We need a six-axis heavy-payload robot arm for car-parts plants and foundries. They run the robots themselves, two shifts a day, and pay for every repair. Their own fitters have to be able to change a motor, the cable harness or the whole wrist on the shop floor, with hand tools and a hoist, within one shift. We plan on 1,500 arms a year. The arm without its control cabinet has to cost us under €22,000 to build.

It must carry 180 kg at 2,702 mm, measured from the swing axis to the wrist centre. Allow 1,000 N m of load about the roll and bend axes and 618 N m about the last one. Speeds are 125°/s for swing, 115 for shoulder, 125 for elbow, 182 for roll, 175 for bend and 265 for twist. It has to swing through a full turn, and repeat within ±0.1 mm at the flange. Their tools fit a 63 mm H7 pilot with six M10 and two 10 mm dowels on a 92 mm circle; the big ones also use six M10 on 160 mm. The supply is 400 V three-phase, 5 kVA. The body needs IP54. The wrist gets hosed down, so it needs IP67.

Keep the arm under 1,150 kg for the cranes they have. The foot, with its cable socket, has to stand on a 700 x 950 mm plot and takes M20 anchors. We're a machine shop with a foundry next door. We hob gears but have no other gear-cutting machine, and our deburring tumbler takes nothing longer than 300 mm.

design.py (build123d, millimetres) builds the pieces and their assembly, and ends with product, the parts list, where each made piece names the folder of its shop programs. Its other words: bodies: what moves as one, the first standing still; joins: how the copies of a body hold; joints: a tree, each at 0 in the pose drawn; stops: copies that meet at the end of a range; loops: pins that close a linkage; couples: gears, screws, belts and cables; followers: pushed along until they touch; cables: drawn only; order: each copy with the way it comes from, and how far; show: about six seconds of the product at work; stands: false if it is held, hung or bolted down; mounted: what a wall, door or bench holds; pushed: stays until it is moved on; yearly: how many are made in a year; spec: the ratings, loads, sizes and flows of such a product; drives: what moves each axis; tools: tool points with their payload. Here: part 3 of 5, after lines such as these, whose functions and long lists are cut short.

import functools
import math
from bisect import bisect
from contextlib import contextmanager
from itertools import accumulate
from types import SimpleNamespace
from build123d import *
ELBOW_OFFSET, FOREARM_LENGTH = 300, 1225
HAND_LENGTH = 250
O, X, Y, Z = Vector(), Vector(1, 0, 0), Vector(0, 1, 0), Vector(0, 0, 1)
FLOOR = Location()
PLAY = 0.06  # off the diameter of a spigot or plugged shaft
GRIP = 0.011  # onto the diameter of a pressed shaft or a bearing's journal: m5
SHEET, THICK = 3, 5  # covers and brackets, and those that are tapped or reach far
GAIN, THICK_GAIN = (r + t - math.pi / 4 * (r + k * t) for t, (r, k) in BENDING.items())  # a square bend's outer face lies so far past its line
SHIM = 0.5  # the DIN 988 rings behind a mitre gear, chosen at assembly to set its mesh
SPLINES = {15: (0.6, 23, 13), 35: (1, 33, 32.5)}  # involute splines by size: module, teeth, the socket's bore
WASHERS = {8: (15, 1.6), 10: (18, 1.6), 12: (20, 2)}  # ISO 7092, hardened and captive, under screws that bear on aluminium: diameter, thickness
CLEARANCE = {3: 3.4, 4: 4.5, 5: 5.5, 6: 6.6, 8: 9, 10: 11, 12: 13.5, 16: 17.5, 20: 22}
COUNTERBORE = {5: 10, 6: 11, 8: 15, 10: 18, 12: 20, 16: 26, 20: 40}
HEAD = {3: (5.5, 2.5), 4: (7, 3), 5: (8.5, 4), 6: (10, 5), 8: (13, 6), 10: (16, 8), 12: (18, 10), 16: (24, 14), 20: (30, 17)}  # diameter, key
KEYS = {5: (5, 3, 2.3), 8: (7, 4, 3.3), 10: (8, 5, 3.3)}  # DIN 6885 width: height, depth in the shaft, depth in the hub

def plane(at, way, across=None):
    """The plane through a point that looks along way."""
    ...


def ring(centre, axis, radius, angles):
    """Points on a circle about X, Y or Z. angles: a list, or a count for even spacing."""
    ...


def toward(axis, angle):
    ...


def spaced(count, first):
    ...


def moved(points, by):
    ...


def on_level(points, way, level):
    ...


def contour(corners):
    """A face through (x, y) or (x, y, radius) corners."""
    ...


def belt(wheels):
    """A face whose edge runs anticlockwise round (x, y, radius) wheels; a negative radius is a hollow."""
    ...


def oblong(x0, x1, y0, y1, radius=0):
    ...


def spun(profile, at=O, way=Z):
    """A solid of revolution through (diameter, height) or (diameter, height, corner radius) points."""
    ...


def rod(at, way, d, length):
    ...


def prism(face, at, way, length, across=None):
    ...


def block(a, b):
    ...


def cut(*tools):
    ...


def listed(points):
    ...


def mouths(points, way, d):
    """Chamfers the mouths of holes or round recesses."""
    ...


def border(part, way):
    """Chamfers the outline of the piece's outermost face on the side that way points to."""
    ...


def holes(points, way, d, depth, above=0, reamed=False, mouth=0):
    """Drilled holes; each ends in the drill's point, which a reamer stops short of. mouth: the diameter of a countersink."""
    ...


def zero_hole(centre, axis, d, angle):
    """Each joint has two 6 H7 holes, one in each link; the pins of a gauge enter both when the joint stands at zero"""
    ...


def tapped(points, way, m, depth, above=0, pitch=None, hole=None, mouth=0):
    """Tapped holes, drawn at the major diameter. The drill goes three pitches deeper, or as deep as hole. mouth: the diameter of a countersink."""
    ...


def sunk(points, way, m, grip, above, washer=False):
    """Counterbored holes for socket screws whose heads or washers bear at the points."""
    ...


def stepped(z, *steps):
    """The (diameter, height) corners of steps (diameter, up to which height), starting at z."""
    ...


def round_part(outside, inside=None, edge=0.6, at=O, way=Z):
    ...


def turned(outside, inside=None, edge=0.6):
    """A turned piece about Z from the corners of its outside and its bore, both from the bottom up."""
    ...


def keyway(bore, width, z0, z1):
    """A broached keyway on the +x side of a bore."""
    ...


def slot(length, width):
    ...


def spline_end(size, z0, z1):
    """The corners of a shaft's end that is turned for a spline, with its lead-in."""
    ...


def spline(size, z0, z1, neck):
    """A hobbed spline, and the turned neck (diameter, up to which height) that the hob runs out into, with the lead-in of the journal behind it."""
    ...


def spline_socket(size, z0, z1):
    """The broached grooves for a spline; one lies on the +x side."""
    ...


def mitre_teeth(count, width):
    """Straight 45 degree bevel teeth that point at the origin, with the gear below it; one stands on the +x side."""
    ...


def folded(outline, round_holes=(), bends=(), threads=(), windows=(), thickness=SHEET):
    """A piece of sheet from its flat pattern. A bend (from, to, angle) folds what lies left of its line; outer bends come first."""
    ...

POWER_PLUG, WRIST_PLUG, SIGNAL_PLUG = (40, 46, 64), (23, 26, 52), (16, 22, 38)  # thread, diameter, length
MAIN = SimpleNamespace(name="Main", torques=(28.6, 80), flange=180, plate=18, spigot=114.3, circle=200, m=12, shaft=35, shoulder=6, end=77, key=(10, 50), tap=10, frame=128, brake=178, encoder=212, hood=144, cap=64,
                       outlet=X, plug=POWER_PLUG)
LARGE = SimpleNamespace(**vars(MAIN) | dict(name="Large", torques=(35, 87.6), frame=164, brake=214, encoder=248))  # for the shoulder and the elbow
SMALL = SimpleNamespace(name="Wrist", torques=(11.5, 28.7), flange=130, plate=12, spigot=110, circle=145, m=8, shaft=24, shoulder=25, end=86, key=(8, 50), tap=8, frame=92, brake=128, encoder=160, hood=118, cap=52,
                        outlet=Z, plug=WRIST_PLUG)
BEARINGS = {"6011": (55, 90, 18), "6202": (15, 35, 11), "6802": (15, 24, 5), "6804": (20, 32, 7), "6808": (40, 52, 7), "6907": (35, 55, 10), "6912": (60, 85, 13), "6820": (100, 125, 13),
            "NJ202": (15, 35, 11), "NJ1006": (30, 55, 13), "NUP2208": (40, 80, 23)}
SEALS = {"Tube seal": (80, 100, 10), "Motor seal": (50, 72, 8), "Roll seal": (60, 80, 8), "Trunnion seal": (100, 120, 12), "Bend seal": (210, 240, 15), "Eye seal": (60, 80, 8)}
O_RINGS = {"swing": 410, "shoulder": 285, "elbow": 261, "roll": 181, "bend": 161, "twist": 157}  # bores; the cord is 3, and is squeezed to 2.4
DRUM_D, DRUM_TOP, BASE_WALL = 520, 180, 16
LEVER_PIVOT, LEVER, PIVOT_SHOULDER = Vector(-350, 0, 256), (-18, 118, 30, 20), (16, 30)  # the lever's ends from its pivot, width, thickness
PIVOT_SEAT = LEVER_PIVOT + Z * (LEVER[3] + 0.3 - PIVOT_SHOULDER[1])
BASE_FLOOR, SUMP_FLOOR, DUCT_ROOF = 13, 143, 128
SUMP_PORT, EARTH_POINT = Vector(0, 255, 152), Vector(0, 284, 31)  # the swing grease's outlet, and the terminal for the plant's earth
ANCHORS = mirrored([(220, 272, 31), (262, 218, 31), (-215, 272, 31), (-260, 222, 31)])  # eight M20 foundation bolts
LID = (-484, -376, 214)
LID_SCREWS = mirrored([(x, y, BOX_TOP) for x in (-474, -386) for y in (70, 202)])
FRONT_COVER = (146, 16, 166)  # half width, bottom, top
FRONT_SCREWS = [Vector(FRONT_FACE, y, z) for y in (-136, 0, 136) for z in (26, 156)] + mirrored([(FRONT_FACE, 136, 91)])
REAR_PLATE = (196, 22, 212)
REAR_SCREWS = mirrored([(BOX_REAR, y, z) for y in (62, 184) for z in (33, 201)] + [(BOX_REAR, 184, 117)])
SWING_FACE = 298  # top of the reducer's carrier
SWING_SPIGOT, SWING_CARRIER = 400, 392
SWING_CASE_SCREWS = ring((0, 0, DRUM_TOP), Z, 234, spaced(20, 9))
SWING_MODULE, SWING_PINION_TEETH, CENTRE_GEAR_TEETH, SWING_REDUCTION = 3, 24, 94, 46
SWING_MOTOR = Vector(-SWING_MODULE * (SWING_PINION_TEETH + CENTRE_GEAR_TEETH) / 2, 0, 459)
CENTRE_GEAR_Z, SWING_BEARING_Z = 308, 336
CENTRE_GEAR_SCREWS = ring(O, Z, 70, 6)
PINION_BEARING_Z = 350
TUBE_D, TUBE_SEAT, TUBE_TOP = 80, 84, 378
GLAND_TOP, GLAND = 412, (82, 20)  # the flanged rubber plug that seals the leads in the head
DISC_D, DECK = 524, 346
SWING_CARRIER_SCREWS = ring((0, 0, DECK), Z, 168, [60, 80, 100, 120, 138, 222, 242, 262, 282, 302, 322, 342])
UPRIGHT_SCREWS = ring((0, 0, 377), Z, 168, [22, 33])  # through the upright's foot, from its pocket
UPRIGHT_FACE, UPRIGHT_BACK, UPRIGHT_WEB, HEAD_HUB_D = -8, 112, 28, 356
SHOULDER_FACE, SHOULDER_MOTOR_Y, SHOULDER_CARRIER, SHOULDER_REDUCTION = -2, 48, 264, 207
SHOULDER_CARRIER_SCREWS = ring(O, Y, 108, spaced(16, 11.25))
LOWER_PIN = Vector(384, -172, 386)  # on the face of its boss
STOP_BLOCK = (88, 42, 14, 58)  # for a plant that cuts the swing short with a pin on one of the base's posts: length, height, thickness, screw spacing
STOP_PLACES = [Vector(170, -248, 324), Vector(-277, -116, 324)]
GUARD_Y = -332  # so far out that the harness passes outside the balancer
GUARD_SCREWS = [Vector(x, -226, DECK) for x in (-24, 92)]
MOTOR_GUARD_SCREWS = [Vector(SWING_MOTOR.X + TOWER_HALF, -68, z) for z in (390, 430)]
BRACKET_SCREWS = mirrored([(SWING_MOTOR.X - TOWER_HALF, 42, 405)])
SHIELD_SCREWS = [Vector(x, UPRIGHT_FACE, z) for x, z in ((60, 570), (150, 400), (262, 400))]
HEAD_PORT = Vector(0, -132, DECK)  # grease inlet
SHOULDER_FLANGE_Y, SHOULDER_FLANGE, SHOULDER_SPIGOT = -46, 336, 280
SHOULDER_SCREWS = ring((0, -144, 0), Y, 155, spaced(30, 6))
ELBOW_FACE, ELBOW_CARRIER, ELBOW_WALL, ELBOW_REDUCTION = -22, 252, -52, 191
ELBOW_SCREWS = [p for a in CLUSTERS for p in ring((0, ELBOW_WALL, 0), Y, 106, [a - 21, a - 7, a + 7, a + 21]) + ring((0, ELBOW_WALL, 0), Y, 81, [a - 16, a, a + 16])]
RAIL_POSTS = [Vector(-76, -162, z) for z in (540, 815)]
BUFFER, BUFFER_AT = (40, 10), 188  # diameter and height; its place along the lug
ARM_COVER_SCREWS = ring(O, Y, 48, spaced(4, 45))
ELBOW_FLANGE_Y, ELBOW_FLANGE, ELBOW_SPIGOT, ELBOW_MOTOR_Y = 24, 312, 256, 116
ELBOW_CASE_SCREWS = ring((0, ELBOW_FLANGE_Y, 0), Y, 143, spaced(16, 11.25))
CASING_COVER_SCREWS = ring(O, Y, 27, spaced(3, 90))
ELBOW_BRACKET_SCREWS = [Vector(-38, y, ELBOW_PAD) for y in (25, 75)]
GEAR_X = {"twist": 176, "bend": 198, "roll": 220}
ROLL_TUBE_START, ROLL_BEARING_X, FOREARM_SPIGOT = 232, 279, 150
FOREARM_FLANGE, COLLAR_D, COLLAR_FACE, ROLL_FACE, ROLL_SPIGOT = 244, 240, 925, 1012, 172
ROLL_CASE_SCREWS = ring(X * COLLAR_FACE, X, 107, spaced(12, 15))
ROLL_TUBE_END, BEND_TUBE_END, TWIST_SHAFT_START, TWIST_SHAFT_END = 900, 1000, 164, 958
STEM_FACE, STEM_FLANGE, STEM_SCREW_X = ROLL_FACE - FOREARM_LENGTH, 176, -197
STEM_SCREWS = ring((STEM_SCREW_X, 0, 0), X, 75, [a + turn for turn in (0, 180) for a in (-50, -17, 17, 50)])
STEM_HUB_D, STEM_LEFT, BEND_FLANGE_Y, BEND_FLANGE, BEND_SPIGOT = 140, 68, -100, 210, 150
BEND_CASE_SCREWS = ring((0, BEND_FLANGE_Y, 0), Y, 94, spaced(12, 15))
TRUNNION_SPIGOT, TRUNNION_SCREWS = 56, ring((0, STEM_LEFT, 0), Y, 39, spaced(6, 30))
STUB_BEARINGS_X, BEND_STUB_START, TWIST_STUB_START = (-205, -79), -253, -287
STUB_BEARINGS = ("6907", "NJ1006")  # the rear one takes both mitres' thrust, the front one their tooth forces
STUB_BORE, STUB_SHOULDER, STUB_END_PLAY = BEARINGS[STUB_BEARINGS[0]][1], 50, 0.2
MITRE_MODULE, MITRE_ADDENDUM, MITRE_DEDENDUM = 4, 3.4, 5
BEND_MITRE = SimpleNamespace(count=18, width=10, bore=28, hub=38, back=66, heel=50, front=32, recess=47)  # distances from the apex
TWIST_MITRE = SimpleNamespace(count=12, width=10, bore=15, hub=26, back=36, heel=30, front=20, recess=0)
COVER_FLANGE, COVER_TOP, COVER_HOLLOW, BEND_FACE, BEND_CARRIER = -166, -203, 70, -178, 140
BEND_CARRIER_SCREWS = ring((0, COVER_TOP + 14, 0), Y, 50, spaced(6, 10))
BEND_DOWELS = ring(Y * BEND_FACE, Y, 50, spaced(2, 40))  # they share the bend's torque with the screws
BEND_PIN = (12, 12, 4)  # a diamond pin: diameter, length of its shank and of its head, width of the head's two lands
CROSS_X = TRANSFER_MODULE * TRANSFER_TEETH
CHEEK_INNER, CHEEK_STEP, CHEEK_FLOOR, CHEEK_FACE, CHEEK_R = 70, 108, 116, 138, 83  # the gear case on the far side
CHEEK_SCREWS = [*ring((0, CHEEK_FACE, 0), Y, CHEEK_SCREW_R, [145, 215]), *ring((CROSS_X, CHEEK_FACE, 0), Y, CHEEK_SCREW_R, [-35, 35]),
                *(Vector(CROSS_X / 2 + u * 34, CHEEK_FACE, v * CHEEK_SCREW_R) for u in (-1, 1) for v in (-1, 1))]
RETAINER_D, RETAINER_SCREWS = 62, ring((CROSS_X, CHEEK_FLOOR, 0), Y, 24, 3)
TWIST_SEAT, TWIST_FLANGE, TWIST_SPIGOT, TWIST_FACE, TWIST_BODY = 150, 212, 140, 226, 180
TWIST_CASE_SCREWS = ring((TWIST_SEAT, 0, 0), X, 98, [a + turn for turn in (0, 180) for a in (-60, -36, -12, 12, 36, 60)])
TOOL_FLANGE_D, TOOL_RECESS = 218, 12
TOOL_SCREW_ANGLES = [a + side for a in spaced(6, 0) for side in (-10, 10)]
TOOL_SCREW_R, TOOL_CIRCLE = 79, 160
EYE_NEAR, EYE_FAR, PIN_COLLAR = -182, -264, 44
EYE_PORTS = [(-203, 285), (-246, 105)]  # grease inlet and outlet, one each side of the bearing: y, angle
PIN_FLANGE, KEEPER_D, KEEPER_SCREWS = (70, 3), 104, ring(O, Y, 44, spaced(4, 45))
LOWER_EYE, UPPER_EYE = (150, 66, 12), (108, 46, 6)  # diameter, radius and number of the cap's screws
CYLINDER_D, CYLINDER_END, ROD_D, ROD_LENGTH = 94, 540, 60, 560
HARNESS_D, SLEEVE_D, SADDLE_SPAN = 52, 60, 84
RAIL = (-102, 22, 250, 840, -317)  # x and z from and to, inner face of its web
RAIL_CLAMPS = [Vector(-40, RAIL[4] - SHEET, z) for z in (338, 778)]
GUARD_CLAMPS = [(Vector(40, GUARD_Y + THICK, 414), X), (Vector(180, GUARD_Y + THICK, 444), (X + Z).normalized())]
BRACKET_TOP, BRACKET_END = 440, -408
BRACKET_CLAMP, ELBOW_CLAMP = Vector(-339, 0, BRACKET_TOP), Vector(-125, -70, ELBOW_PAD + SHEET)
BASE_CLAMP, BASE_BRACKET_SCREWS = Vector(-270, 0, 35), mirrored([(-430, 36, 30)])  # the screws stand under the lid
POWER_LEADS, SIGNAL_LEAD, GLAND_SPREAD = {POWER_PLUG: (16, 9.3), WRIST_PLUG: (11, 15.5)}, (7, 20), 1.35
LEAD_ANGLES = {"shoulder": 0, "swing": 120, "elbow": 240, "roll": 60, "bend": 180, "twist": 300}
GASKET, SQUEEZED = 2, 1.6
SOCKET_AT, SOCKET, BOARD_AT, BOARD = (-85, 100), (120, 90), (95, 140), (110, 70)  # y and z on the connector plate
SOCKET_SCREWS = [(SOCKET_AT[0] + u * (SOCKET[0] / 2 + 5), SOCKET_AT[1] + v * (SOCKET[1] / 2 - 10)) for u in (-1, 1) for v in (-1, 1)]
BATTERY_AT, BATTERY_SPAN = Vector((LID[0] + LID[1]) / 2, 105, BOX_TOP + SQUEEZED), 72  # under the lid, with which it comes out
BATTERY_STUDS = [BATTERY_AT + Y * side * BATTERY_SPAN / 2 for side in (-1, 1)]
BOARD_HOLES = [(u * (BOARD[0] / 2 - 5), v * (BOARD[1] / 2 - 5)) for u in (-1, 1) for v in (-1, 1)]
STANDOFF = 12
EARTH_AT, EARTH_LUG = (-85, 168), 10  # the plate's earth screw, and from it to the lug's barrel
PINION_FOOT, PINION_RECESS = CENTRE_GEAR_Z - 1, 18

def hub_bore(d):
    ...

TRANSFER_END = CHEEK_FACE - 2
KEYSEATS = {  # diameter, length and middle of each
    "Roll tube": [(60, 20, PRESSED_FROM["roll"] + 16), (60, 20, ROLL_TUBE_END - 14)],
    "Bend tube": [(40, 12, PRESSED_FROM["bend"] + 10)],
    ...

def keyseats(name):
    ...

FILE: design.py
def make_bend_tube():
    x, end, bore = GEAR_X["bend"], BEND_TUBE_END, SPLINES[35][2]
    with BuildPart() as tube:
        turned(stepped(x, (40 + GRIP, ROLL_TUBE_START + 7), (45, end)), [*stepped(x, (32, x + 7), (28, end - 40), (bore, end - 3)), (bore + 6, end)])
        keyseats("Bend tube")
        spline_socket(35, end - 30, end)
    return tube.part


def make_twist_shaft():
    end, bore = TWIST_SHAFT_END, SPLINES[15][2]
    with BuildPart() as shaft:
        turned(stepped(TWIST_SHAFT_START, (20 + GRIP, GEAR_X["bend"] + 7), (25, end)))
        holes(Z * end, Z, bore, 30, mouth=bore + 5)
        keyseats("Twist shaft")
        spline_socket(15, end - 22, end)
    return shaft.part


# The stubs are drawn with z as the wrist's x, the transfer shaft and trunnion with z as its y
def make_bend_stub():
    (rear, front), end = STUB_BEARINGS_X, -BEND_MITRE.recess
    splined = BEND_STUB_START, BEND_TUBE_END - FOREARM_LENGTH + 2
    with BuildPart() as stub:
        turned([*spline_end(35, *splined), *stepped(rear - 2, (35 + GRIP, rear + BEARINGS[STUB_BEARINGS[0]][2]), (40, front), (30 + GRIP, -BEND_MITRE.back), (BEND_MITRE.bore + GRIP, end - 0.5))],
               stepped(BEND_STUB_START, (24 - GRIP, BEND_STUB_START + 5), (18, end - 0.5)))
        spline(35, *splined, (30, rear - 2))
        keyseats("Bend stub")
    return stub.part


def make_twist_stub():
    splined = TWIST_STUB_START, TWIST_SHAFT_END - FOREARM_LENGTH + 1
    with BuildPart() as stub:
        turned([*spline_end(15, *splined), *stepped(BEND_STUB_START - 2, (15 + GRIP, BEND_STUB_START + 5), (17, -BEND_MITRE.recess), (15 + GRIP, -TWIST_MITRE.front))])
        spline(15, *splined, (12, BEND_STUB_START - 2))
        keyseats("Twist stub")
    return stub.part


def make_transfer_shaft():
    with BuildPart() as shaft:
        turned(stepped(TWIST_MITRE.front, (15 + GRIP, TWIST_MITRE.back + 11), (19, CHEEK_FLOOR - 11), (15 + GRIP, TRANSFER_END)))
        keyseats("Transfer shaft")
    return shaft.part


TRUNNION_GRIP = 38


def make_trunnion():
    start = TWIST_MITRE.back
    with BuildPart() as trunnion:
        turned(stepped(start, (TRUNNION_SPIGOT - PLAY, STEM_LEFT), (100 + GRIP, CHEEK_FLOOR)), stepped(start, (35, start + 11), (31, CHEEK_FLOOR - 11), (35, CHEEK_FLOOR)))
        sunk([Vector(p.X, p.Z, STEM_LEFT + TRUNNION_GRIP) for p in TRUNNION_SCREWS], Z, 6, TRUNNION_GRIP, CHEEK_FLOOR - STEM_LEFT - TRUNNION_GRIP)
    return trunnion.part


def mitre_gear(size):
    """Its apex is at the origin."""
    cone = MITRE_MODULE * size.count / math.sqrt(2)
    corner = lambda along, above: (round(math.sqrt(2) * (along + above), 2), round((above - along) / math.sqrt(2), 2))
    toe = cone - size.width
    heel_d, toe_d = 2 * (math.sqrt(2) * cone - size.heel), 2 * (math.sqrt(2) * toe - size.front)
    body_d = max(heel_d, corner(cone, -MITRE_DEDENDUM - 4)[0])
    back = [(body_d, -size.heel), corner(cone, -MITRE_DEDENDUM - 4)] if size.recess else [(heel_d, -size.heel)]
    foot = SHIM - size.back
    bore = stepped(foot, (hub_bore(size.bore), -(size.recess or size.front)), *[(35 - GRIP, -size.front)] * bool(size.recess))
    with BuildPart() as gear:
        turned([(size.hub, foot), (size.hub, -size.heel), *back, (*corner(cone, MITRE_ADDENDUM), 0), (*corner(toe, MITRE_ADDENDUM * toe / cone), 0)], [*bore, (toe_d, -size.front)], edge=0.5)
        keyway(size.bore, 5, foot, -size.recess or -size.front)
        mitre_teeth(size.count, size.width)
    return gear.part


def make_bend_mitre():
    return mitre_gear(BEND_MITRE)


def make_twist_mitre():
    return mitre_gear(TWIST_MITRE)

def make_tool_flange():
    """z is the hand's x."""
    back = TWIST_FACE - TOOL_RECESS
    with BuildPart() as flange:
        turned([*stepped(back, (TOOL_FLANGE_D - 10, back + 5)), (TOOL_FLANGE_D, back + 5), (TOOL_FLANGE_D, HAND_LENGTH - 3), (TOOL_FLANGE_D - 6, HAND_LENGTH)],
               [(TWIST_BODY - 2, back), (TWIST_BODY - 2, TWIST_FACE), (0, TWIST_FACE), (0, HAND_LENGTH - 8), (63, HAND_LENGTH - 8), (63, HAND_LENGTH)])
        sunk(ring(Z * (TWIST_FACE + 11), Z, TOOL_SCREW_R, TOOL_SCREW_ANGLES), Z, 10, 11, HAND_LENGTH - TWIST_FACE - 11)
        mouths(ring(Z * HAND_LENGTH, Z, TOOL_SCREW_R, TOOL_SCREW_ANGLES), Z, COUNTERBORE[10])
        tapped(ring(Z * HAND_LENGTH, Z, TOOL_CIRCLE / 2, spaced(6, 30)), Z, 10, 13, hole=HAND_LENGTH - TWIST_FACE + 1, mouth=11)
        tapped(ring(Z * HAND_LENGTH, Z, 46, 6), Z, 10, 15, mouth=11)
        holes(dowels := ring(Z * HAND_LENGTH, Z, 46, [90, 270]), Z, 10, 10, reamed=True)
        mouths(dowels, Z, 10)
        zero_hole(Z * (TWIST_FACE + 8), Z, TOOL_FLANGE_D, 0)
    return flange.part


def make_balancer_pin():
    with BuildPart() as pin:
        lead_in = (52, PIN_COLLAR - 8)  # for the seal's lip
        turned([*stepped(-70, (50 + 4 * GRIP, -PIN_FLANGE[1]), (PIN_FLANGE[0], 0), (60, 24)), lead_in, *stepped(PIN_COLLAR, (52, PIN_COLLAR), (40 + GRIP, PIN_COLLAR + 22))[1:]], edge=1)
        tapped(Z * (PIN_COLLAR + 22), Z, 10, 24)
    return pin.part


CAP_FLANGE, CAP_TOP = 6, 12


def eye_cap(d, radius, count):
    """Its spigot holds the bearing's outer ring, and has a hole in line with the eye's grease outlet."""
    depth, (y, angle) = LOWER_PIN.Y - PIN_COLLAR - 23 - EYE_FAR, EYE_PORTS[1]
    with BuildPart() as cap:
        turned(stepped(-depth, (80 - PLAY, 0), (d, CAP_FLANGE), (2 * radius - 16, CAP_TOP)), [(70, -depth), (70, 0), (0, 0), (0, CAP_TOP)], edge=1)
        holes(ring(Z * CAP_FLANGE, Z, radius, count), Z, CLEARANCE[6], CAP_FLANGE + 1)
        holes(Z * (EYE_FAR - y) + toward(Z, angle) * 40, toward(Z, angle), 6, 7)
    return cap.part


def make_lower_eye_cap():
    return eye_cap(*LOWER_EYE)


def make_upper_eye_cap():
    return eye_cap(*UPPER_EYE)


LARGE_WASHER, SMALL_WASHER = (46, 10, 5), (32, 8, 4)  # diameter, screw, thickness


def end_washer(d, m, thickness):
    with BuildPart() as washer:
        turned(stepped(0, (d, thickness)), stepped(0, (CLEARANCE[m], thickness)), edge=0.4)
    return washer.part


def make_large_end_washer():
    return end_washer(*LARGE_WASHER)


def make_small_end_washer():
    return end_washer(*SMALL_WASHER)


POST_LENGTH = RAIL_POSTS[0].Y - RAIL[4]


def make_rail_post():
    with BuildPart() as post:
        turned(stepped(0, (24, POST_LENGTH)), stepped(0, (CLEARANCE[10], POST_LENGTH)))
    return post.part


STOP_GRIP = 5


def make_stop_block():
    length, height, thickness, spacing = STOP_BLOCK
    with BuildPart() as stop:
        Box(length, height, thickness, align=(Align.CENTER, Align.CENTER, Align.MIN))
        sunk(ring(Z * STOP_GRIP, Z, spacing / 2, 2), Z, 8, STOP_GRIP, thickness - STOP_GRIP)
    return stop.part


def make_stop_lever():
    rear, tip, width, thickness = LEVER
    with BuildPart() as lever:
        add(block((rear, -width / 2, 0), (tip, width / 2, thickness)))
        holes(Z * thickness, Z, PIVOT_SHOULDER[0] + 0.25, thickness + 1)
    return lever.part


# ==== Sheet pieces. Each lies flat on z = 0, in the two coordinates of the face that it is screwed to
def rectangle(x0, x1, y0, y1, radius):
    return [(x0, y0, radius), (x1, y0, radius), (x1, y1, radius), (x0, y1, radius)]


def drilled(points, axes, m):
    return [(getattr(p, axes[0]), getattr(p, axes[1]), CLEARANCE[m]) for p in points]


def saddle_feet(at, way, along):
    return [at + way.cross(along) * side * SADDLE_SPAN / 2 for side in (-1, 1)]


def sheet_piece(*pattern, **more):
    with BuildPart() as piece:
        folded(*pattern, **more)
    return piece.part


def make_box_lid():
    with BuildPart() as lid:
        folded(rectangle(LID[0], LID[1], -LID[2], LID[2], 14), drilled(LID_SCREWS, "XY", 6))
        holes(on_level(BATTERY_STUDS, Z, SHEET), Z, 4, SHEET + 1)  # for the battery's flush studs
        border(lid, Z)
    return lid.part


def make_lid_gasket():
    return sheet_piece(rectangle(LID[0], LID[1], -LID[2], LID[2], 14), drilled(LID_SCREWS, "XY", 6), windows=[rectangle(LID[0] + 20, LID[1] - 20, 30 - LID[2], LID[2] - 30, 15)], thickness=GASKET)


def make_front_cover():
    return sheet_piece(rectangle(-FRONT_COVER[0], FRONT_COVER[0], *FRONT_COVER[1:], 6), drilled(FRONT_SCREWS, "YZ", 6))


def make_front_gasket():
    half, low, high = FRONT_COVER
    return sheet_piece(rectangle(-half, half, low, high, 6), drilled(FRONT_SCREWS, "YZ", 6), windows=[rectangle(22 - half, half - 22, low + 22, DUCT_ROOF - 6, 15)], thickness=GASKET)


def make_connector_plate():
    (y, z), (width, height) = SOCKET_AT, SOCKET
    threads = [*((*p, 4) for p in SOCKET_SCREWS), (*EARTH_AT, 5)]
    with BuildPart() as plate:
        folded(rectangle(-REAR_PLATE[0], REAR_PLATE[0], *REAR_PLATE[1:], 6), drilled(REAR_SCREWS, "YZ", 6), threads=threads,
               windows=[rectangle(y - width / 2 + 9, y + width / 2 - 9, z - height / 2 + 7, z + height / 2 - 7, 3)], thickness=THICK)
        holes([Vector(BOARD_AT[0] + u, BOARD_AT[1] + v, THICK) for u, v in BOARD_HOLES], Z, 4.2, THICK + 1)  # for the standoffs
        border(plate, -Z)
    return plate.part


def make_connector_gasket():
    half, low, high = REAR_PLATE
    return sheet_piece(rectangle(-half, half, low, high, 6), drilled(REAR_SCREWS, "YZ", 6), windows=[rectangle(24 - half, half - 24, low + 22, high - 22, 15)], thickness=GASKET)


def cheek_outline(reach):
    return rectangle(-reach, CROSS_X + reach, -reach, reach, reach - 1)


def make_gear_cover():
    return sheet_piece(cheek_outline(CHEEK_R - 0.5), drilled(CHEEK_SCREWS, "XZ", 6))


def make_gear_gasket():
    return sheet_piece(cheek_outline(CHEEK_R - 0.5), drilled(CHEEK_SCREWS, "XZ", 6), windows=[cheek_outline(65)], thickness=GASKET)


def make_bearing_retainer():  # takes the cross shaft's thrust from its upper bearing
    return sheet_piece(RETAINER_D, [(0, 0, 30), *drilled(moved(RETAINER_SCREWS, X * -CROSS_X), "XZ", 4)])


def make_pin_keeper():  # lies over a balancer pin's flange
    return sheet_piece(KEEPER_D, [(0, 0, 61), *drilled(KEEPER_SCREWS, "XZ", 6)])


def make_arm_core_cover():
    return sheet_piece(112, drilled(ARM_COVER_SCREWS, "XZ", 6))


def make_casing_core_cover():
    return sheet_piece(70, drilled(CASING_COVER_SCREWS, "XZ", 5))


def make_harness_guard():
    fold, (rear, front) = DECK + THICK_GAIN, (-40, 72)
    beyond = lambda y: fold - (y - GUARD_Y - THICK_GAIN)
    foot = [(rear, beyond(-210), 5), (108, beyond(-210), 5), (108, beyond(-244), 8), (front, beyond(-290), 8)]
    outline = [*foot, (front, 374, 4), (208, 380, 8), (238, 440, 12), (223, 467, 12), (157, 502, 10), (135, 470, 14), (-10, 470, 16), (rear, 428, 20)]
    feet = [p for at, along in GUARD_CLAMPS for p in saddle_feet(at, Y, along)]
    return sheet_piece(outline, drilled(feet, "XZ", 6) + [(p.X, beyond(p.Y), CLEARANCE[8]) for p in GUARD_SCREWS], [((front, fold), (rear, fold), -90)], thickness=THICK)


MOTOR_GUARD_Y = -98


def make_motor_guard():
    fold, top = MOTOR_GUARD_SCREWS[0].X + GAIN, 655
    beyond = lambda y: fold - (y - MOTOR_GUARD_Y - GAIN)
    high, low = Vector(fold + 12, top - 8), Vector(60, 550)
    lip = Z.cross(low - high).normalized() * 26
    end = high + (low - high).normalized() * 40  # the lip stops short of the fold
    outline = [(beyond(90), 374, 6), (30, 374, 6), (low.X, 420, 10), *(tuple(p)[:2] for p in (low, low + lip, end + lip, end, high)), (beyond(190), high.Y, 8), (beyond(190), 540, 8), (beyond(90), 520, 12)]
    return sheet_piece(outline, [(beyond(p.Y), p.Z, CLEARANCE[8]) for p in MOTOR_GUARD_SCREWS], [(end + lip * 0.2, low + lip * 0.2, -90), ((fold, 374), (fold, top), -90)])


def make_shoulder_shield():
    return sheet_piece([(-4, 612, 8), (-4, 510, 12), (60, 480, 20), (92, 356, 8), (292, 356, 8), (292, 452, 8), (184, 506, 120), (124, 612, 8)], drilled(SHIELD_SCREWS, "XZ", 6))


def make_rear_bracket():
    near, far = BRACKET_SCREWS[0].X - THICK_GAIN, BRACKET_END + THICK_GAIN
    beyond = lambda z: BRACKET_TOP - z - THICK_GAIN
    side = [(near + beyond(390), 55, 6), (far + 16, 55, 6), (far + 16, 16, 4), (far - beyond(300), 16, 6)]
    return sheet_piece([(x, -y, r) for x, y, r in side[::-1]] + side, drilled(saddle_feet(BRACKET_CLAMP, Z, Y), "XY", 6) + [(near + beyond(p.Z), p.Y, CLEARANCE[8]) for p in BRACKET_SCREWS],
                       [((near, 55), (near, -55), -90), ((far, -16), (far, 16), -90)], thickness=THICK)


def make_base_bracket():  # reaches from two bosses on the base's floor to the clamp that takes the harness's twist off the plugs
    outline = rectangle(BASE_BRACKET_SCREWS[0].X - 14, BASE_CLAMP.X + 14, -54, 54, 8)
    return sheet_piece(outline, drilled(saddle_feet(BASE_CLAMP, Z, X) + BASE_BRACKET_SCREWS, "XY", 6), thickness=THICK)


def make_harness_rail():
    rear, front, low, high = RAIL[0] + GAIN, RAIL[1] - GAIN, *RAIL[2:4]
    feet = [p for at in RAIL_CLAMPS for p in saddle_feet(at, Y, Z)]
    return sheet_piece(rectangle(rear - 24, front + 24, low, high, 6), drilled(feet, "XZ", 6) + drilled(RAIL_POSTS, "XZ", 10), [((rear, low), (rear, high), -90), ((front, high), (front, low), -90)])


def make_elbow_bracket():
    outline = [(-180, -92, 8), (-70, -92, 8), (-70, 8, 14), (-22, 8, 6), (-22, 92, 8), (-110, 92, 20), (-180, -20, 20)]
    return sheet_piece(outline, drilled(saddle_feet(ELBOW_CLAMP, Z, Y), "XY", 6) + drilled(ELBOW_BRACKET_SCREWS, "XY", 8))


def make_encoder_board():
    with BuildPart() as board:
        with BuildSketch():
            Rectangle(*BOARD)
            with Locations(*BOARD_HOLES):
                Circle(1.6, mode=Mode.SUBTRACT)
        extrude(amount=1.6)
    return board.part


# ==== Bought units
def sockets(motor):
    """Where the power and the signal socket stand on a motor."""
    if motor.outlet.X:
        return [Vector(motor.hood / 2, 0, (motor.frame + motor.brake) / 2), Vector(motor.cap / 2, 0, (motor.brake + motor.encoder) / 2)]
    return [Vector(motor.hood / 2 - 13.5, 0, motor.brake), Vector(0, 0, motor.encoder)]


def make_stator(motor):
    half, core = motor.flange / 2, 0.56 * motor.flange
    corner = math.sqrt(2) * (motor.circle / 2 - motor.m) - half
    frame = lambda inset: contour([(p.X, p.Y, 4) for a in spaced(4, 0) for side in (-1, 1) for p in [Vector(half - inset, side * corner).rotate(Axis.Z, a)]])
    with BuildPart() as stator:
        add([prism(oblong(-half, half, -half, half, 14), O, Z, motor.plate), prism(frame(5), O, Z, motor.frame), prism(frame(1), Z * (motor.frame - 14), Z, 14), rod(O, -Z, motor.spigot - PLAY, 4)])
        cut(round_part(stepped(-4, (motor.shaft + 11, 24), (core, motor.frame - 10), (motor.shaft + 1, motor.frame)), edge=0.1), *(rod(p, Z, CLEARANCE[motor.m], motor.plate) for p in ring(O, Z, motor.circle / 2, spaced(4, 45))))
    return stator.part


def make_rotor(motor):
    width, length = motor.key
    height, depth, _ = KEYS[width]
    with BuildPart() as rotor:
        add(round_part(stepped(-motor.end, (motor.shaft - PLAY, -motor.shoulder), (motor.shaft + 10, 25), (0.56 * motor.flange - 2, motor.frame - 11), (motor.shaft, motor.brake - 10), (10, motor.encoder - 12))))
        add(prism(slot(length, width - PLAY), (motor.shaft / 2 - depth, 0, length / 2 + 4 - motor.end), X, height, Z))
        tapped(Z * -motor.end, -Z, motor.tap, 2.4 * motor.tap)
    return rotor.part


def make_brake(motor):
    with BuildPart() as brake:
        add(round_part(stepped(motor.frame, (motor.hood, motor.brake)), stepped(motor.frame, (motor.shaft + 1, motor.brake - 9), (11, motor.brake)), edge=2))
        add(rod(sockets(motor)[0] - motor.outlet * 4, motor.outlet, motor.plug[0], 18))
        add([rod(p, Z, 0.11 * motor.hood, motor.brake - motor.frame - 4) for p in ring(Z * motor.frame, Z, motor.hood / 2 - 2, spaced(4, 45))])  # over the tie bolts
    return brake.part


def make_encoder(motor):
    with BuildPart() as encoder:
        add(round_part(stepped(motor.brake, (motor.cap + 12, motor.brake + 4), (motor.cap, motor.encoder)), [(11, motor.brake), (11, motor.encoder - 11), (0, motor.encoder - 11), (0, motor.encoder)], edge=2))
        add(rod(sockets(motor)[1] - motor.outlet * 4, motor.outlet, SIGNAL_PLUG[0], 18))
    return encoder.part


def make_plug(thread, d, length):
    """It is screwed over its socket, whose foot is at the origin."""
    return round_part([*stepped(2, (d, 20), (d - 5, length - 12)), (d - 9, length)], [(thread, 2), (thread, 14), (0, 14), (0, length)], edge=1)


# Cycloidal reducers, in their links' frames inside. case, carrier: outside and bore. face: the case's sealed face, and the way it looks.
# bolts: their places, size and grip in the case (no grip: it is tapped). taps: places, way, size and depth in the carrier
REDUCERS = {
    "swing": SimpleNamespace(way=Z, face=(DRUM_TOP, -1), bolts=(SWING_CASE_SCREWS, 16, 32), taps=(on_level(SWING_CARRIER_SCREWS + UPRIGHT_SCREWS, Z, SWING_FACE), Z, 16, 35), grams=(56000, 50000, 5000),
                             case=(stepped(170, (SWING_SPIGOT - PLAY, DRUM_TOP), (500, 232), (434, 250), (450, 260), (434, 289)), stepped(170, (130, 179), (SWING_CARRIER + 2, 289))),
                             carrier=(stepped(180, (SWING_CARRIER - PLAY, SWING_FACE)), stepped(180, (130, 283), (162, SWING_FACE)))),
    "shoulder": SimpleNamespace(way=Y, face=(SHOULDER_FLANGE_Y, -1), bolts=(SHOULDER_SCREWS, 12, 0), taps=(on_level(SHOULDER_CARRIER_SCREWS, Y, SHOULDER_FACE), Y, 16, 32), grams=(19000, 28000, 2000),
                                case=(stepped(-126, (270, -57), (SHOULDER_SPIGOT - PLAY, SHOULDER_FLANGE_Y), (SHOULDER_FLANGE, -18), (300, -10)), stepped(-126, (52, -117), (232, -45), (SHOULDER_CARRIER + 0.2, -10))),
                                carrier=(stepped(-116, (230, -44), (SHOULDER_CARRIER - PLAY, SHOULDER_FACE)), stepped(-116, (52, SHOULDER_FACE)))),
    "elbow": SimpleNamespace(way=Y, face=(ELBOW_FLANGE_Y, 1), bolts=(ELBOW_CASE_SCREWS, 12, 20), taps=(on_level(ELBOW_SCREWS, Y, ELBOW_FACE), -Y, 12, 24), grams=(14000, 22000, 1400),
                             case=(stepped(-10, (ELBOW_FLANGE, ELBOW_FLANGE_Y), (ELBOW_SPIGOT - PLAY, 35), (246, 82)), stepped(-10, (ELBOW_CARRIER + 0.2, 23), (212, 73), (52, 82))),
                             carrier=(stepped(ELBOW_FACE, (ELBOW_CARRIER - PLAY, 22), (210, 72)), stepped(ELBOW_FACE, (0, -12), (52, 72)))),
    "roll": SimpleNamespace(way=X, face=(COLLAR_FACE, -1), bolts=(ROLL_CASE_SCREWS, 10, 30), taps=(on_level(STEM_SCREWS, X, ROLL_FACE), X, 10, 22), grams=(9000, 10000, 1600),
                            case=(stepped(870, (160, 915), (ROLL_SPIGOT - PLAY, COLLAR_FACE), (COLLAR_D, 955), (180, 1000)), stepped(870, (78, 880), (142, 959), (164.2, 1000))),
                            carrier=(stepped(881, (140, 960), (164, 1001), (STEM_FLANGE, ROLL_FACE), (STUB_BORE - PLAY, ROLL_FACE + 8)), stepped(881, (78, 991), (48, ROLL_FACE + 8)))),
    "bend": SimpleNamespace(way=Y, face=(BEND_FLANGE_Y, 1), bolts=(BEND_CASE_SCREWS, 8, 18), taps=(on_level(BEND_CARRIER_SCREWS, Y, BEND_FACE), -Y, 12, 26), grams=(5500, 6000, 800),
                            case=(stepped(-160, (168, -118), (BEND_FLANGE, BEND_FLANGE_Y), (BEND_SPIGOT - PLAY, -95)), stepped(-160, (BEND_CARRIER + 2, -111), (37, -95))),
                            carrier=(stepped(BEND_FACE, (BEND_CARRIER - PLAY, -112)), stepped(BEND_FACE, (12, -171), (37, -112)))),
    "twist": SimpleNamespace(way=X, face=(TWIST_SEAT, -1), bolts=(TWIST_CASE_SCREWS, 8, 12), taps=(ring(X * TWIST_FACE, X, TOOL_SCREW_R, TOOL_SCREW_ANGLES), X, 10, 17), grams=(5000, 7500, 150),
                             case=(stepped(145, (TWIST_SPIGOT - PLAY, TWIST_SEAT), (TWIST_FLANGE, 162), (TWIST_BODY, 203)), stepped(145, (58, 154), (22, 163), (152, 191.5), (132, 203))),
                             carrier=(stepped(163.5, (151, 191), (131, 203.5), (TWIST_BODY - 2 - PLAY, TWIST_FACE)), stepped(163.5, (42, 170.5), (22, 202), (0, TWIST_FACE)))),
}


def case_face(axis):
    """The middle of a reducer's sealed face, the way it looks, and its screws' places on it."""
    unit = REDUCERS[axis]
    return unit.way * unit.face[0], unit.way * unit.face[1], on_level(unit.bolts[0], unit.way, unit.face[0])


def make_reducer_case(axis):
    unit, (centre, out, points) = REDUCERS[axis], case_face(axis)
    _, m, grip = unit.bolts
    with BuildPart() as case:
        add(round_part(*unit.case, edge=0.8, way=unit.way))
        cut(spun([(O_RINGS[axis] + 3 + side * 4.2, level) for side, level in ((-1, -2.4), (1, -2.4), (1, 0), (-1, 0))], centre, out))
        if not grip:
            tapped(points, out, m, 26)
        elif axis == "swing":
            cut(*(rod(p, -out, CLEARANCE[m], grip) for p in points), *(prism(oblong(-16, 30, -17, 17, 4), p - out * grip, -out, 52, (p - centre).normalized()) for p in points))
            cut(*(rod(Z * 222 + toward(Z, a) * 238, toward(Z, a), 8, 14) for a in spaced(len(points), 0)))
        else:
            cut(*(rod(p, -out, CLEARANCE[m], grip) for p in points), *(rod(p - out * grip, -out, COUNTERBORE[m], 15) for p in points if axis == "elbow"))
    return case.part


def make_reducer_carrier(axis):
    unit = REDUCERS[axis]
    with BuildPart() as carrier:
        add(round_part(*unit.carrier, edge=0.8, way=unit.way))
        tapped(*unit.taps)
        if axis == "bend":
            holes(BEND_DOWELS, -Y, BEND_PIN[0], BEND_PIN[1] + 1, reamed=True)
    return carrier.part


def make_swing_input():
    with BuildPart() as sleeve:
        add(round_part(stepped(171, (128, 284), (160, CENTRE_GEAR_Z)), stepped(171, (92, CENTRE_GEAR_Z - 7), (96, CENTRE_GEAR_Z))))
        tapped(moved(CENTRE_GEAR_SCREWS, Z * CENTRE_GEAR_Z), Z, 8, 16)
    return sleeve.part


INPUT_SCREW = MAIN.end + 30


def make_input_gear(length):
    """The input of the shoulder's or the elbow's reducer, in its motor's frame."""
    with BuildPart() as gear:
        add(round_part(stepped(-length, (50, -MAIN.shoulder)), stepped(-length, (COUNTERBORE[10], -INPUT_SCREW), (CLEARANCE[10], -MAIN.end - 2), (MAIN.shaft, -MAIN.shoulder))))
        keyway(MAIN.shaft, MAIN.key[0], -MAIN.end - 2, -MAIN.shoulder)
    return gear.part


def make_roll_input():
    start = ROLL_TUBE_END - 29
    with BuildPart() as sleeve:
        add(round_part(stepped(start, (76, 990)), stepped(start, (hub_bore(60), ROLL_TUBE_END + 1), (49, 990))))
        keyway(60, 5, start, ROLL_TUBE_END + 1)
    return sleeve.part


def make_mitre_input(name, mitre, *steps):
    """The input of the bend's or the twist's reducer, in its mitre gear's frame."""
    with BuildPart() as shaft:
        add(round_part(stepped(*steps, (mitre.bore + GRIP, -(mitre.recess or mitre.front) - 0.5))))
        keyseats(name)
    return shaft.part


def make_shim(d, outside):
    return spun([(d + PLAY, 0), (outside, 0), (outside, SHIM), (d + PLAY, SHIM)])


EYE_Y = (EYE_NEAR + EYE_FAR) / 2


def eye_ports(d):
    return [(Y * y + toward(Y, angle) * (d / 2 - 0.5), toward(Y, angle)) for y, angle in EYE_PORTS]


def eye(d, radius, count):
    seat_y = LOWER_PIN.Y - PIN_COLLAR
    add(round_part(stepped(EYE_FAR, (d, EYE_NEAR)), edge=3, way=Y))
    cut(round_part(stepped(EYE_FAR - 1, (80, seat_y), (70, EYE_NEAR - SEALS["Eye seal"][2]), (80, EYE_NEAR + 1)), edge=0.1, way=Y))
    tapped(ring(Y * EYE_FAR, Y, radius, count), -Y, 6, 15)
    for port in eye_ports(d):
        tapped(*port, 10, 10, above=1, pitch=1, hole=d / 2 - 33)


def make_balancer_cylinder():
    """A nitrogen spring; x points at the other eye."""
    with BuildPart() as cylinder:
        add(spun([(0, 50), (76, 50), (76, 78), (CYLINDER_D, 96, 10), (CYLINDER_D, CYLINDER_END - 8, 6), (ROD_D + 14, CYLINDER_END), (ROD_D + PLAY, CYLINDER_END), (ROD_D + PLAY, 185), (0, 185)], Y * EYE_Y, X))
        eye(*LOWER_EYE)
    return cylinder.part


def make_balancer_rod():
    with BuildPart() as piston:
        add(rod(Vector(-ROD_LENGTH, EYE_Y, 0), X, ROD_D, ROD_LENGTH - 44))
        add(prism(oblong(EYE_FAR + 4, EYE_NEAR - 4, -38, 38, 24), X * -128, X, 44))  # the rod's clamp, with its two screws
        add([round_part(stepped(EYE_FAR - 4, (30, EYE_NEAR - 14)), [(14, EYE_FAR - 4), (14, EYE_FAR + 4), (0, EYE_FAR + 4), (0, EYE_NEAR - 14)], 2, Vector(-106, 0, z), Y) for z in (-40, 40)])
        eye(*UPPER_EYE)
    return piston.part


def races(kind):
    """A bearing's pitch diameter, the diameter of what rolls in it, the height of their row, and the length of its rollers if it has no balls."""
    d, outside, width = BEARINGS[kind]
    return (d + outside) / 2, min(0.27 * (outside - d), 0.62 * width), width / 2, 0.6 * width * kind.startswith("N")


def rolling(kind):
    return "rollers" if races(kind)[3] else "balls"


def make_bearing_ring(kind, outer):
    (d, outside, width), (pitch, ball, row, roller) = BEARINGS[kind], races(kind)
    with BuildPart() as race:
        add(round_part(stepped(0, (outside if outer else pitch - 0.6 * ball, width)), stepped(0, (pitch + 0.6 * ball if outer else d, width)), edge=0.3))
        track = [(pitch + u * 1.04 * ball, row + v * 0.52 * roller) for u, v in ((-1, -1), (1, -1), (1, 1), (-1, 1))]
        cut(spun(track) if roller else Pos(0, 0, row) * Solid.make_torus(pitch / 2, 0.52 * ball))
    return race.part


def make_bearing_balls(kind):
    pitch, ball, row, roller = races(kind)
    with BuildPart() as balls:
        add(round_part(stepped(row - 0.1 * ball, (pitch + 0.3 * ball, row + 0.3 * ball)), stepped(row - 0.1 * ball, (pitch - 0.3 * ball, row + 0.3 * ball)), edge=0.1))  # the cage
        with Locations((0, 0, row)), PolarLocations(pitch / 2, min(int(2.1 * pitch / ball), 22)):
            if roller:
                Cylinder(ball / 2, roller)
            else:
                Sphere(ball / 2)
    return balls.part


def make_shaft_seal(name):
    """Its open side, with the lip, looks along +z, at what it holds back."""
    d, outside, w = SEALS[name]
    return spun([(outside - 1.4, 0), (outside, 0.1 * w), (outside, w), (outside - 5, w), (outside - 5, 0.28 * w), (d + 0.6 * w, 0.28 * w), (d + 0.6 * w, 0.95 * w), (d + 0.4 * w, 0.95 * w), (d, 0.72 * w), (d + 0.44 * w, 0)])


def make_o_ring(axis):
    return Solid.make_torus(O_RINGS[axis] / 2 + 1.5, 1.5)


def make_key(length):
    return prism(slot(length, 5 - GRIP), O, Z, 5)


def hexagon(across, z, height):
    return prism(contour([tuple(p)[:2] for p in ring(O, Z, across / math.sqrt(3), 6)]), Z * z, Z, height)


@functools.cache
def make_screw(m, length, washer=False):
    """With a captive washer, it is the washer that bears on z = 0."""
    (d, key), (wide, t) = HEAD[m], WASHERS[m] if washer else (0, 0)
    under = [(wide, 0), (wide, t), (d, t)] if washer else [(d, 0)]
    with BuildPart() as screw:
        add(spun([(0, t - length), (m - 1.2, t - length), (m, t + 0.6 - length), (m, 0), *under, (d, t + 0.9 * m), (0.88 * d, t + m), (0, t + m)]))
        cut(hexagon(key, t + 0.45 * m, m))
    return screw.part


def make_pivot_screw():
    d, length = PIVOT_SHOULDER
    with BuildPart() as screw:
        add(round_part(stepped(-18, (12, 0), (d - 0.03, length), (24, length + 10))))
        cut(hexagon(8, length + 3.4, 7))
    return screw.part


def make_buffer():
    return round_part(stepped(-12, (8, 0), BUFFER), edge=1)


def make_nut(m, across, high, over):
    with BuildPart() as nut:
        add(hexagon(across, 0, high))
        add(spun([(m, 0), (across, 0), (1.2 * across, 0.08 * across), (1.2 * across, high - 0.08 * across), (across, high), (m, high)]), mode=Mode.INTERSECT)
        add(spun([(m, high), (0.94 * across, high), (0.8 * across, over), (m, over)]))  # the nylon insert's collar
    return nut.part


def make_stud():
    return spun([(0, 0), (4, 0), (4, 15.5), (3.1, 16), (0, 16)])


def make_grease_plug():
    with BuildPart() as plug:
        add(round_part(stepped(-8, (10, 0))))
        cut(hexagon(5, -4, 5))
    return plug.part


def make_anchor_bolt():
    return make_screw(20, ANCHORS[0].Z + 3)


def make_anchor_washer():
    return spun([(21, 0), (37, 0), (37, 3), (21, 3)])


def make_dowel(d):
    return round_part(stepped(0, (d, 24)), edge=0.1 * d)


def make_diamond_pin():
    """Its p6 shank lies below z = 0. Its g6 head bears only on two lands, which lie on the x axis"""
    d, length, land = BEND_PIN
    side = [(d / 2, land / 2), (0, 0.38 * d), (-d / 2, land / 2)]
    with BuildPart() as pin:
        add(round_part(stepped(0, (d - GRIP, length)), edge=0.1 * d))
        add(prism(contour([*side, *((-x, -y) for x, y in side)]), O, Z, length), mode=Mode.INTERSECT)
        add(round_part(stepped(-length, (d + 2 * GRIP, 0))))
    return pin.part


def make_cable_bush():  # keeps the leads off the cable tube's edges
    return spun([(64, -14), (70 - PLAY, -14), (70 - PLAY, 0), (78, 0), (78, 4, 1.5), (64, 4, 3.5)])


def lead_sizes(axis):
    """The diameter, distance from the harness's middle and angle of a motor's two leads."""
    return [(*POWER_LEADS[MOTORS[axis].size.plug], LEAD_ANGLES[axis]), (*SIGNAL_LEAD, LEAD_ANGLES[axis] + 30)]


def make_harness_gland():  # slit to each hole, so that it goes over the leads
    with BuildPart() as gland:
        add(round_part(stepped(0, (GLAND[0] + 0.6, GLAND[1]), (GLAND[0] + 14, GLAND[1] + 4)), edge=1.5))
        cut(*(rod(toward(Z, 90 + angle) * radius * GLAND_SPREAD, Z, d, GLAND[1] + 4) for axis in LEAD_ANGLES for d, radius, angle in lead_sizes(axis)))
    return gland.part


def make_earth_lug():
    with BuildPart() as lug:
        add([prism(belt([(0, 0, 5), (EARTH_LUG, 0, 3.2)]), O, Z, 1), rod(X * EARTH_LUG, Z, 6, 10)])
        cut(rod(O, Z, 5.3, 1))
    return lug.part


def make_standoff():
    return spun([(3, 0), (4.2, 0), (4.2, STANDOFF), (3, STANDOFF)])

def make_saddle():
    """The harness runs through it along x."""
    r, foot, t = SLEEVE_D / 2 - 0.3, SADDLE_SPAN / 2 + 10, 2
    top = SLEEVE_D / 2 + r
    side = [(foot, 0), (foot, t), (r + t, t, 2), (r + t, top + t, r + t - 0.1)]
    inner = [(r, top, r - 0.1), (r, 0, 4)]
    with BuildPart() as saddle:
        add(prism(contour(side + [(-p[0], *p[1:]) for p in side[::-1] + inner[::-1]] + inner), X * -12, X, 24))
        cut(*(rod(p, Z, CLEARANCE[6], t) for p in saddle_feet(O, Z, X)))
    return saddle.part


def make_clamp_sleeve():
    return round_part(stepped(-38, (SLEEVE_D, 38)), stepped(-38, (HARNESS_D, 38)), 1, Z * SLEEVE_D / 2, X)


def make_base_socket():
    """The one socket for the cabinet's cable; its insert reaches through the plate."""
    length, width = SOCKET[0] / 2, SOCKET[1] / 2
    with BuildPart() as socket:
        add([prism(oblong(-length - 11, length + 11, -width, width, 5), O, Z, 5), prism(oblong(4 - length, length - 4, 4 - width, width - 4, 6), O, Z, 30), prism(oblong(10 - length, length - 10, 8 - width, width - 8, 3), O, -Z, 16)])
        cut(prism(oblong(8 - length, length - 8, 8 - width, width - 8, 3), Z * 12, Z, 20), *(rod((y - SOCKET_AT[0], z - SOCKET_AT[1], 0), Z, CLEARANCE[4], 5) for y, z in SOCKET_SCREWS))
    return socket.part


def make_battery():
    with BuildPart() as battery:
        add([prism(oblong(-43, 43, -16, 16, 4), O, Z, 5), prism(oblong(-29, 29, -16, 16, 4), O, Z, 20)])
        cut(*(rod(p, Z, CLEARANCE[4], 5) for p in ring(O, Z, BATTERY_SPAN / 2, 2)))
    return battery.part


# ==== Where each copy stands, on which body, and in which order it goes in
PLACES, BODY_OF, JOINS, SCREWS, ORDER = {}, {}, [], {}, [[]]
AWAY = 400


def spot(frame, at):
    return (frame * Pos(at)).position


def aim(frame, way):
    return spot(frame, way) - frame.position


def numbers(vector):
    return [round(v, 4) for v in vector]


def stand(frame, at=O, way=Z, across=None):
    return frame * plane(at, way, across).location


def put(name, body, *places):
    first = len(PLACES.setdefault(name, []))
    PLACES[name] += places
    copies = [f"{name}-{first + k + 1}" for k in range(len(places))]
    BODY_OF.update(dict.fromkeys(copies, body))
    return copies


def step(copies, frame=FLOOR, *moves):
    """The copies go in together; moves lead from their place outward."""
    path = [aim(frame, move) for move in moves]
    way = {"path": [numbers(p) for p in path]} if len(path) > 1 else {"from": numbers(path[0].normalized()), "travel": round(path[0].length)} if path else {}
    ORDER[-1].append({"put": copies, **way})
    return copies


@contextmanager
def bench(name, frame, *moves):
    """What is put in this block is built aside, and goes in as one."""
    ORDER.append([])
    yield
    steps = ORDER.pop()
    ORDER[-1].append({"group": name, "steps": steps})
    step([f"@{name}"], frame, *moves)


def press(copies, host):
    JOINS.extend([copy, host, "press"] for copy in copies)
    return copies


def screw(name, body, frame, points, way, m, length, finish="blackened steel", travel=None, washer=False, then=()):
    """Socket screws whose heads or washers bear at the points."""
    SCREWS[name] = (m, length, washer, finish)
    step(put(name, body, *(stand(frame, p, way) for p in listed(points))), frame, way * (travel or length + 10), *then)


def screws_round(name, body, frame, points, m, length, way=X, side=None, washer=False):
    """Screws that are brought in from the side: those in a flange round the forearm's line, or those in a pocket."""
    SCREWS[name] = (m, length, washer, BLUE)
    for p in points:
        step(put(name, body, stand(frame, p, way)), frame, way * (length + 3), (side or (p - X * p.X).normalized()) * 150)


def bearing(kind, place, shaft, housing, held="press"):
    outer = put(f"Bearing {kind} outer ring", BODY_OF[housing], place)
    JOINS.append([*outer, housing, held])
    return outer + put(f"Bearing {kind} {rolling(kind)}", BODY_OF[housing], place) + press(put(f"Bearing {kind} inner ring", BODY_OF[shaft], place), shaft)


def key(shaft, place, number, *then):
    d, length, z = KEYSEATS[shaft.rsplit("-", 1)[0]][number]
    step(put(f"Key {length}", BODY_OF[shaft], stand(place, Vector(d / 2 - 3, 0, z), X, Z)), place, *(then or [X * 20]))


def shim(name, shaft, place, *then):
    """The rings that set a mitre gear whose apex is at the place's origin."""
    back = (BEND_MITRE if name == "Bend" else TWIST_MITRE).back
    step(put(f"{name} shim", BODY_OF[shaft], place * Pos(0, 0, -back)), place, *(then or [Z * 40]))


def grease_plugs(body, frame, points, way):
    step(put("Grease plug", body, *(stand(frame, p, way) for p in listed(points))), frame, way * 30)


BLUE = "#0a50d0 paint"
MOTORS = {}


def motor_parts(axis, size, body, place, rotor_place):
    stator, brake, encoder = (put(f"{size.name} {part}", body, place)[0] for part in ("stator", "brake", "encoder"))
    rotor = put(f"{size.name} rotor", f"{axis} rotor", rotor_place)[0]
    MOTORS[axis] = SimpleNamespace(size=size, body=body, place=place, stator=stator, rotor=rotor)
    return [stator, rotor, brake, encoder]


def fasten_motor(axis):
    unit = MOTORS[axis]
    size = unit.size
    screw("Wrist motor screw" if size is SMALL else "Main motor screw", unit.body, unit.place, ring(Z * size.plate, Z, size.circle / 2, spaced(4, 45)), Z, size.m, 25 if size is SMALL else 35)
    for name, socket in zip(("Wrist power plug" if size is SMALL else "Power plug", "Signal plug"), sockets(size)):
        step(put(name, unit.body, stand(unit.place, socket, size.outlet)), unit.place, size.outlet * 40)


def end_washer_on(body, place, large, length, name):
    """A washer that lies on z = 0 of the place, and its screw."""
    _, m, thickness = LARGE_WASHER if large else SMALL_WASHER
    step(put("Large end washer" if large else "Small end washer", body, place), place, Z * 80)
    screw(name, body, place, Z * thickness, Z, m, length)


def reducer_parts(axis, *parts):
    """parts: the body and place of its case, its carrier and, if that comes in it, its input."""
    return [put(f"{axis.capitalize()} reducer {name}", *part)[0] for name, part in zip(("case", "carrier", "input"), parts)]


def coaxial_motor(axis, body, frame, y, housing):
    """The shoulder's or the elbow's motor, which carries its reducer's input gear."""
    shaft = stand(frame, Y * y, Y)
    step(press(put("Motor seal", body, stand(shaft, Z * -8, -Z)), housing), FLOOR, Y * 200)
    with bench(f"{axis} motor", FLOOR, Y * AWAY):
        step(motor_parts(axis, LARGE, body, stand(frame, Y * y, Y, -X), shaft))
        step(put(f"{axis.capitalize()} reducer input", f"{axis} rotor", shaft), shaft, Z * -100)
        screw("Input gear screw", f"{axis} rotor", shaft, Z * -INPUT_SCREW, -Z, 10, 50, travel=150)
    fasten_motor(axis)


def o_ring(axis, body, frame):
    """It is laid into its groove, over the reducer's spigot."""
    centre, out, _ = case_face(axis)
    step(put(f"{axis.capitalize()} O-ring", body, stand(frame, centre - out * 0.9, out)), frame, out * 150)


def case_screws(axis, body, frame, length, finish=BLUE):
    _, out, points = case_face(axis)
    _, m, grip = REDUCERS[axis].bolts
    screw(f"{axis.capitalize()} case screw", body, frame, moved(points, -out * grip), -out, m, length, finish)


def clamp(body, frame, at, way, along, sheet=SHEET):
    """A sleeve and its saddle on a bracket, with locking nuts."""
    place = stand(frame, at, way, along)
    sleeve, saddle = step(put("Clamp sleeve", body, place), place, Z * 100), step(put("Saddle", body, place), place, Z * 100)
    JOINS.append([*sleeve, *saddle, "clamp"])
    screw("Saddle screw" if sheet == SHEET else "Long saddle screw", body, place, saddle_feet(Z * 2, Z, X), Z, 6, sheet + 11, "zinc steel")
    step(put("Saddle nut", body, *(stand(place, p, -Z) for p in saddle_feet(Z * -sheet, Z, X))), place, Z * -20)


def cover(name, body, frame, place, points, way, m=6, length=12):
    step(put(name, body, place), frame, way * 60)
    screw(f"Cover screw M{m}", body, frame, moved(points, way * SHEET), way, m, length, BLUE)


# ---- Base and axis 1
step(put("Base", "base", FLOOR))
step(put("Anchor washer", "base", *map(Pos, ANCHORS)), FLOOR, Z * 40)
step(put("Anchor bolt", "base", *map(Pos, moved(ANCHORS, Z * 3))), FLOOR, Z * 60)
screw("Earth screw", "base", FLOOR, EARTH_POINT, Z, 8, 12, "zinc steel")
grease_plugs("base", FLOOR, SUMP_PORT, Y)
with bench("cable tube", FLOOR, Z * AWAY):
    step(press(put("Cable tube", "base", FLOOR), "Base-1"))
    JOINS.append([*step(put("Cable bush", "base", stand(FLOOR, Z * DUCT_ROOF, -Z)), FLOOR, Z * -30), "Cable tube-1", "glue"])
with bench("swing reducer", FLOOR, Z * AWAY):
    step(reducer_parts("swing", ("base", FLOOR), ("head", FLOOR), ("centre gear", FLOOR)))
    o_ring("swing", "base", FLOOR)
case_screws("swing", "base", FLOOR, 55)
step(put("Stop lever", "stop lever", Pos(LEVER_PIVOT)), FLOOR, Z * 60)
step(put("Pivot screw", "base", Pos(PIVOT_SEAT)), FLOOR, Z * 60)
step(put("Centre gear", "centre gear", Pos(Z * CENTRE_GEAR_Z)), FLOOR, Z * 150)
screw("Centre gear screw", "centre gear", FLOOR, moved(CENTRE_GEAR_SCREWS, Z * (CENTRE_GEAR_Z + 13)), Z, 8, 25)
HEAD_CASTING = put("Turning head", "head", FLOOR)
step(bearing("6820", Pos(Z * SWING_BEARING_Z), "Centre gear-1", *HEAD_CASTING, held="glue"), FLOOR, Z * 150)  # pressed on by its inner ring; the head slides down over it on two guide studs, and an oil-proof anaerobic retaining compound keeps the outer ring from creeping
with bench("turning head", FLOOR, Z * AWAY):
    step(HEAD_CASTING)
    step(press(put("Tube seal", "head", stand(FLOOR, Z * (SWING_BEARING_Z + 25), -Z)), *HEAD_CASTING), FLOOR, Z * -150)
step(put("Shoulder shield", "head", stand(FLOOR, Y * UPRIGHT_FACE, -Y)), FLOOR, Y * -300)
screw("Bracket screw M6", "head", FLOOR, moved(SHIELD_SCREWS, Y * -SHEET), -Y, 6, 12)
screw("Swing carrier screw", "head", FLOOR, SWING_CARRIER_SCREWS, Z, 16, 75, BLUE)
screws_round("Upright screw", "head", FLOOR, UPRIGHT_SCREWS, 16, 110, Z, Y)
JOINS.append([*step(put("Cable bush", "base", Pos(Z * TUBE_TOP)), FLOOR, Z * 80), "Cable tube-1", "glue"])
step(press(put("Harness gland", "head", Pos(Z * (GLAND_TOP - GLAND[1]))), *HEAD_CASTING), FLOOR, Z * 60)
grease_plugs("head", FLOOR, HEAD_PORT, Z)
with bench("swing motor", FLOOR, Z * AWAY):
    gap = toward(Z, 180 / SWING_PINION_TEETH)
    foot = Vector(SWING_MOTOR.X, 0, PINION_FOOT)
    step(motor_parts("swing", MAIN, "head", stand(FLOOR, SWING_MOTOR, Z, -X), stand(FLOOR, SWING_MOTOR, Z, gap)))
    with bench("swing pinion", FLOOR, Z * -150):
        step(put("Swing pinion", "swing rotor", stand(FLOOR, foot, Z, gap)))
        step(bearing("6011", Pos(SWING_MOTOR.X, 0, PINION_BEARING_Z), "Swing pinion-1", *HEAD_CASTING), FLOOR, Z * 150)
    end_washer_on("swing rotor", stand(FLOOR, foot + Z * PINION_RECESS, -Z), True, 80, "Swing pinion screw")
fasten_motor("swing")
step(put("Stop block", "head", *(stand(FLOOR, p, -Y) for p in STOP_PLACES)), FLOOR, Y * -200)
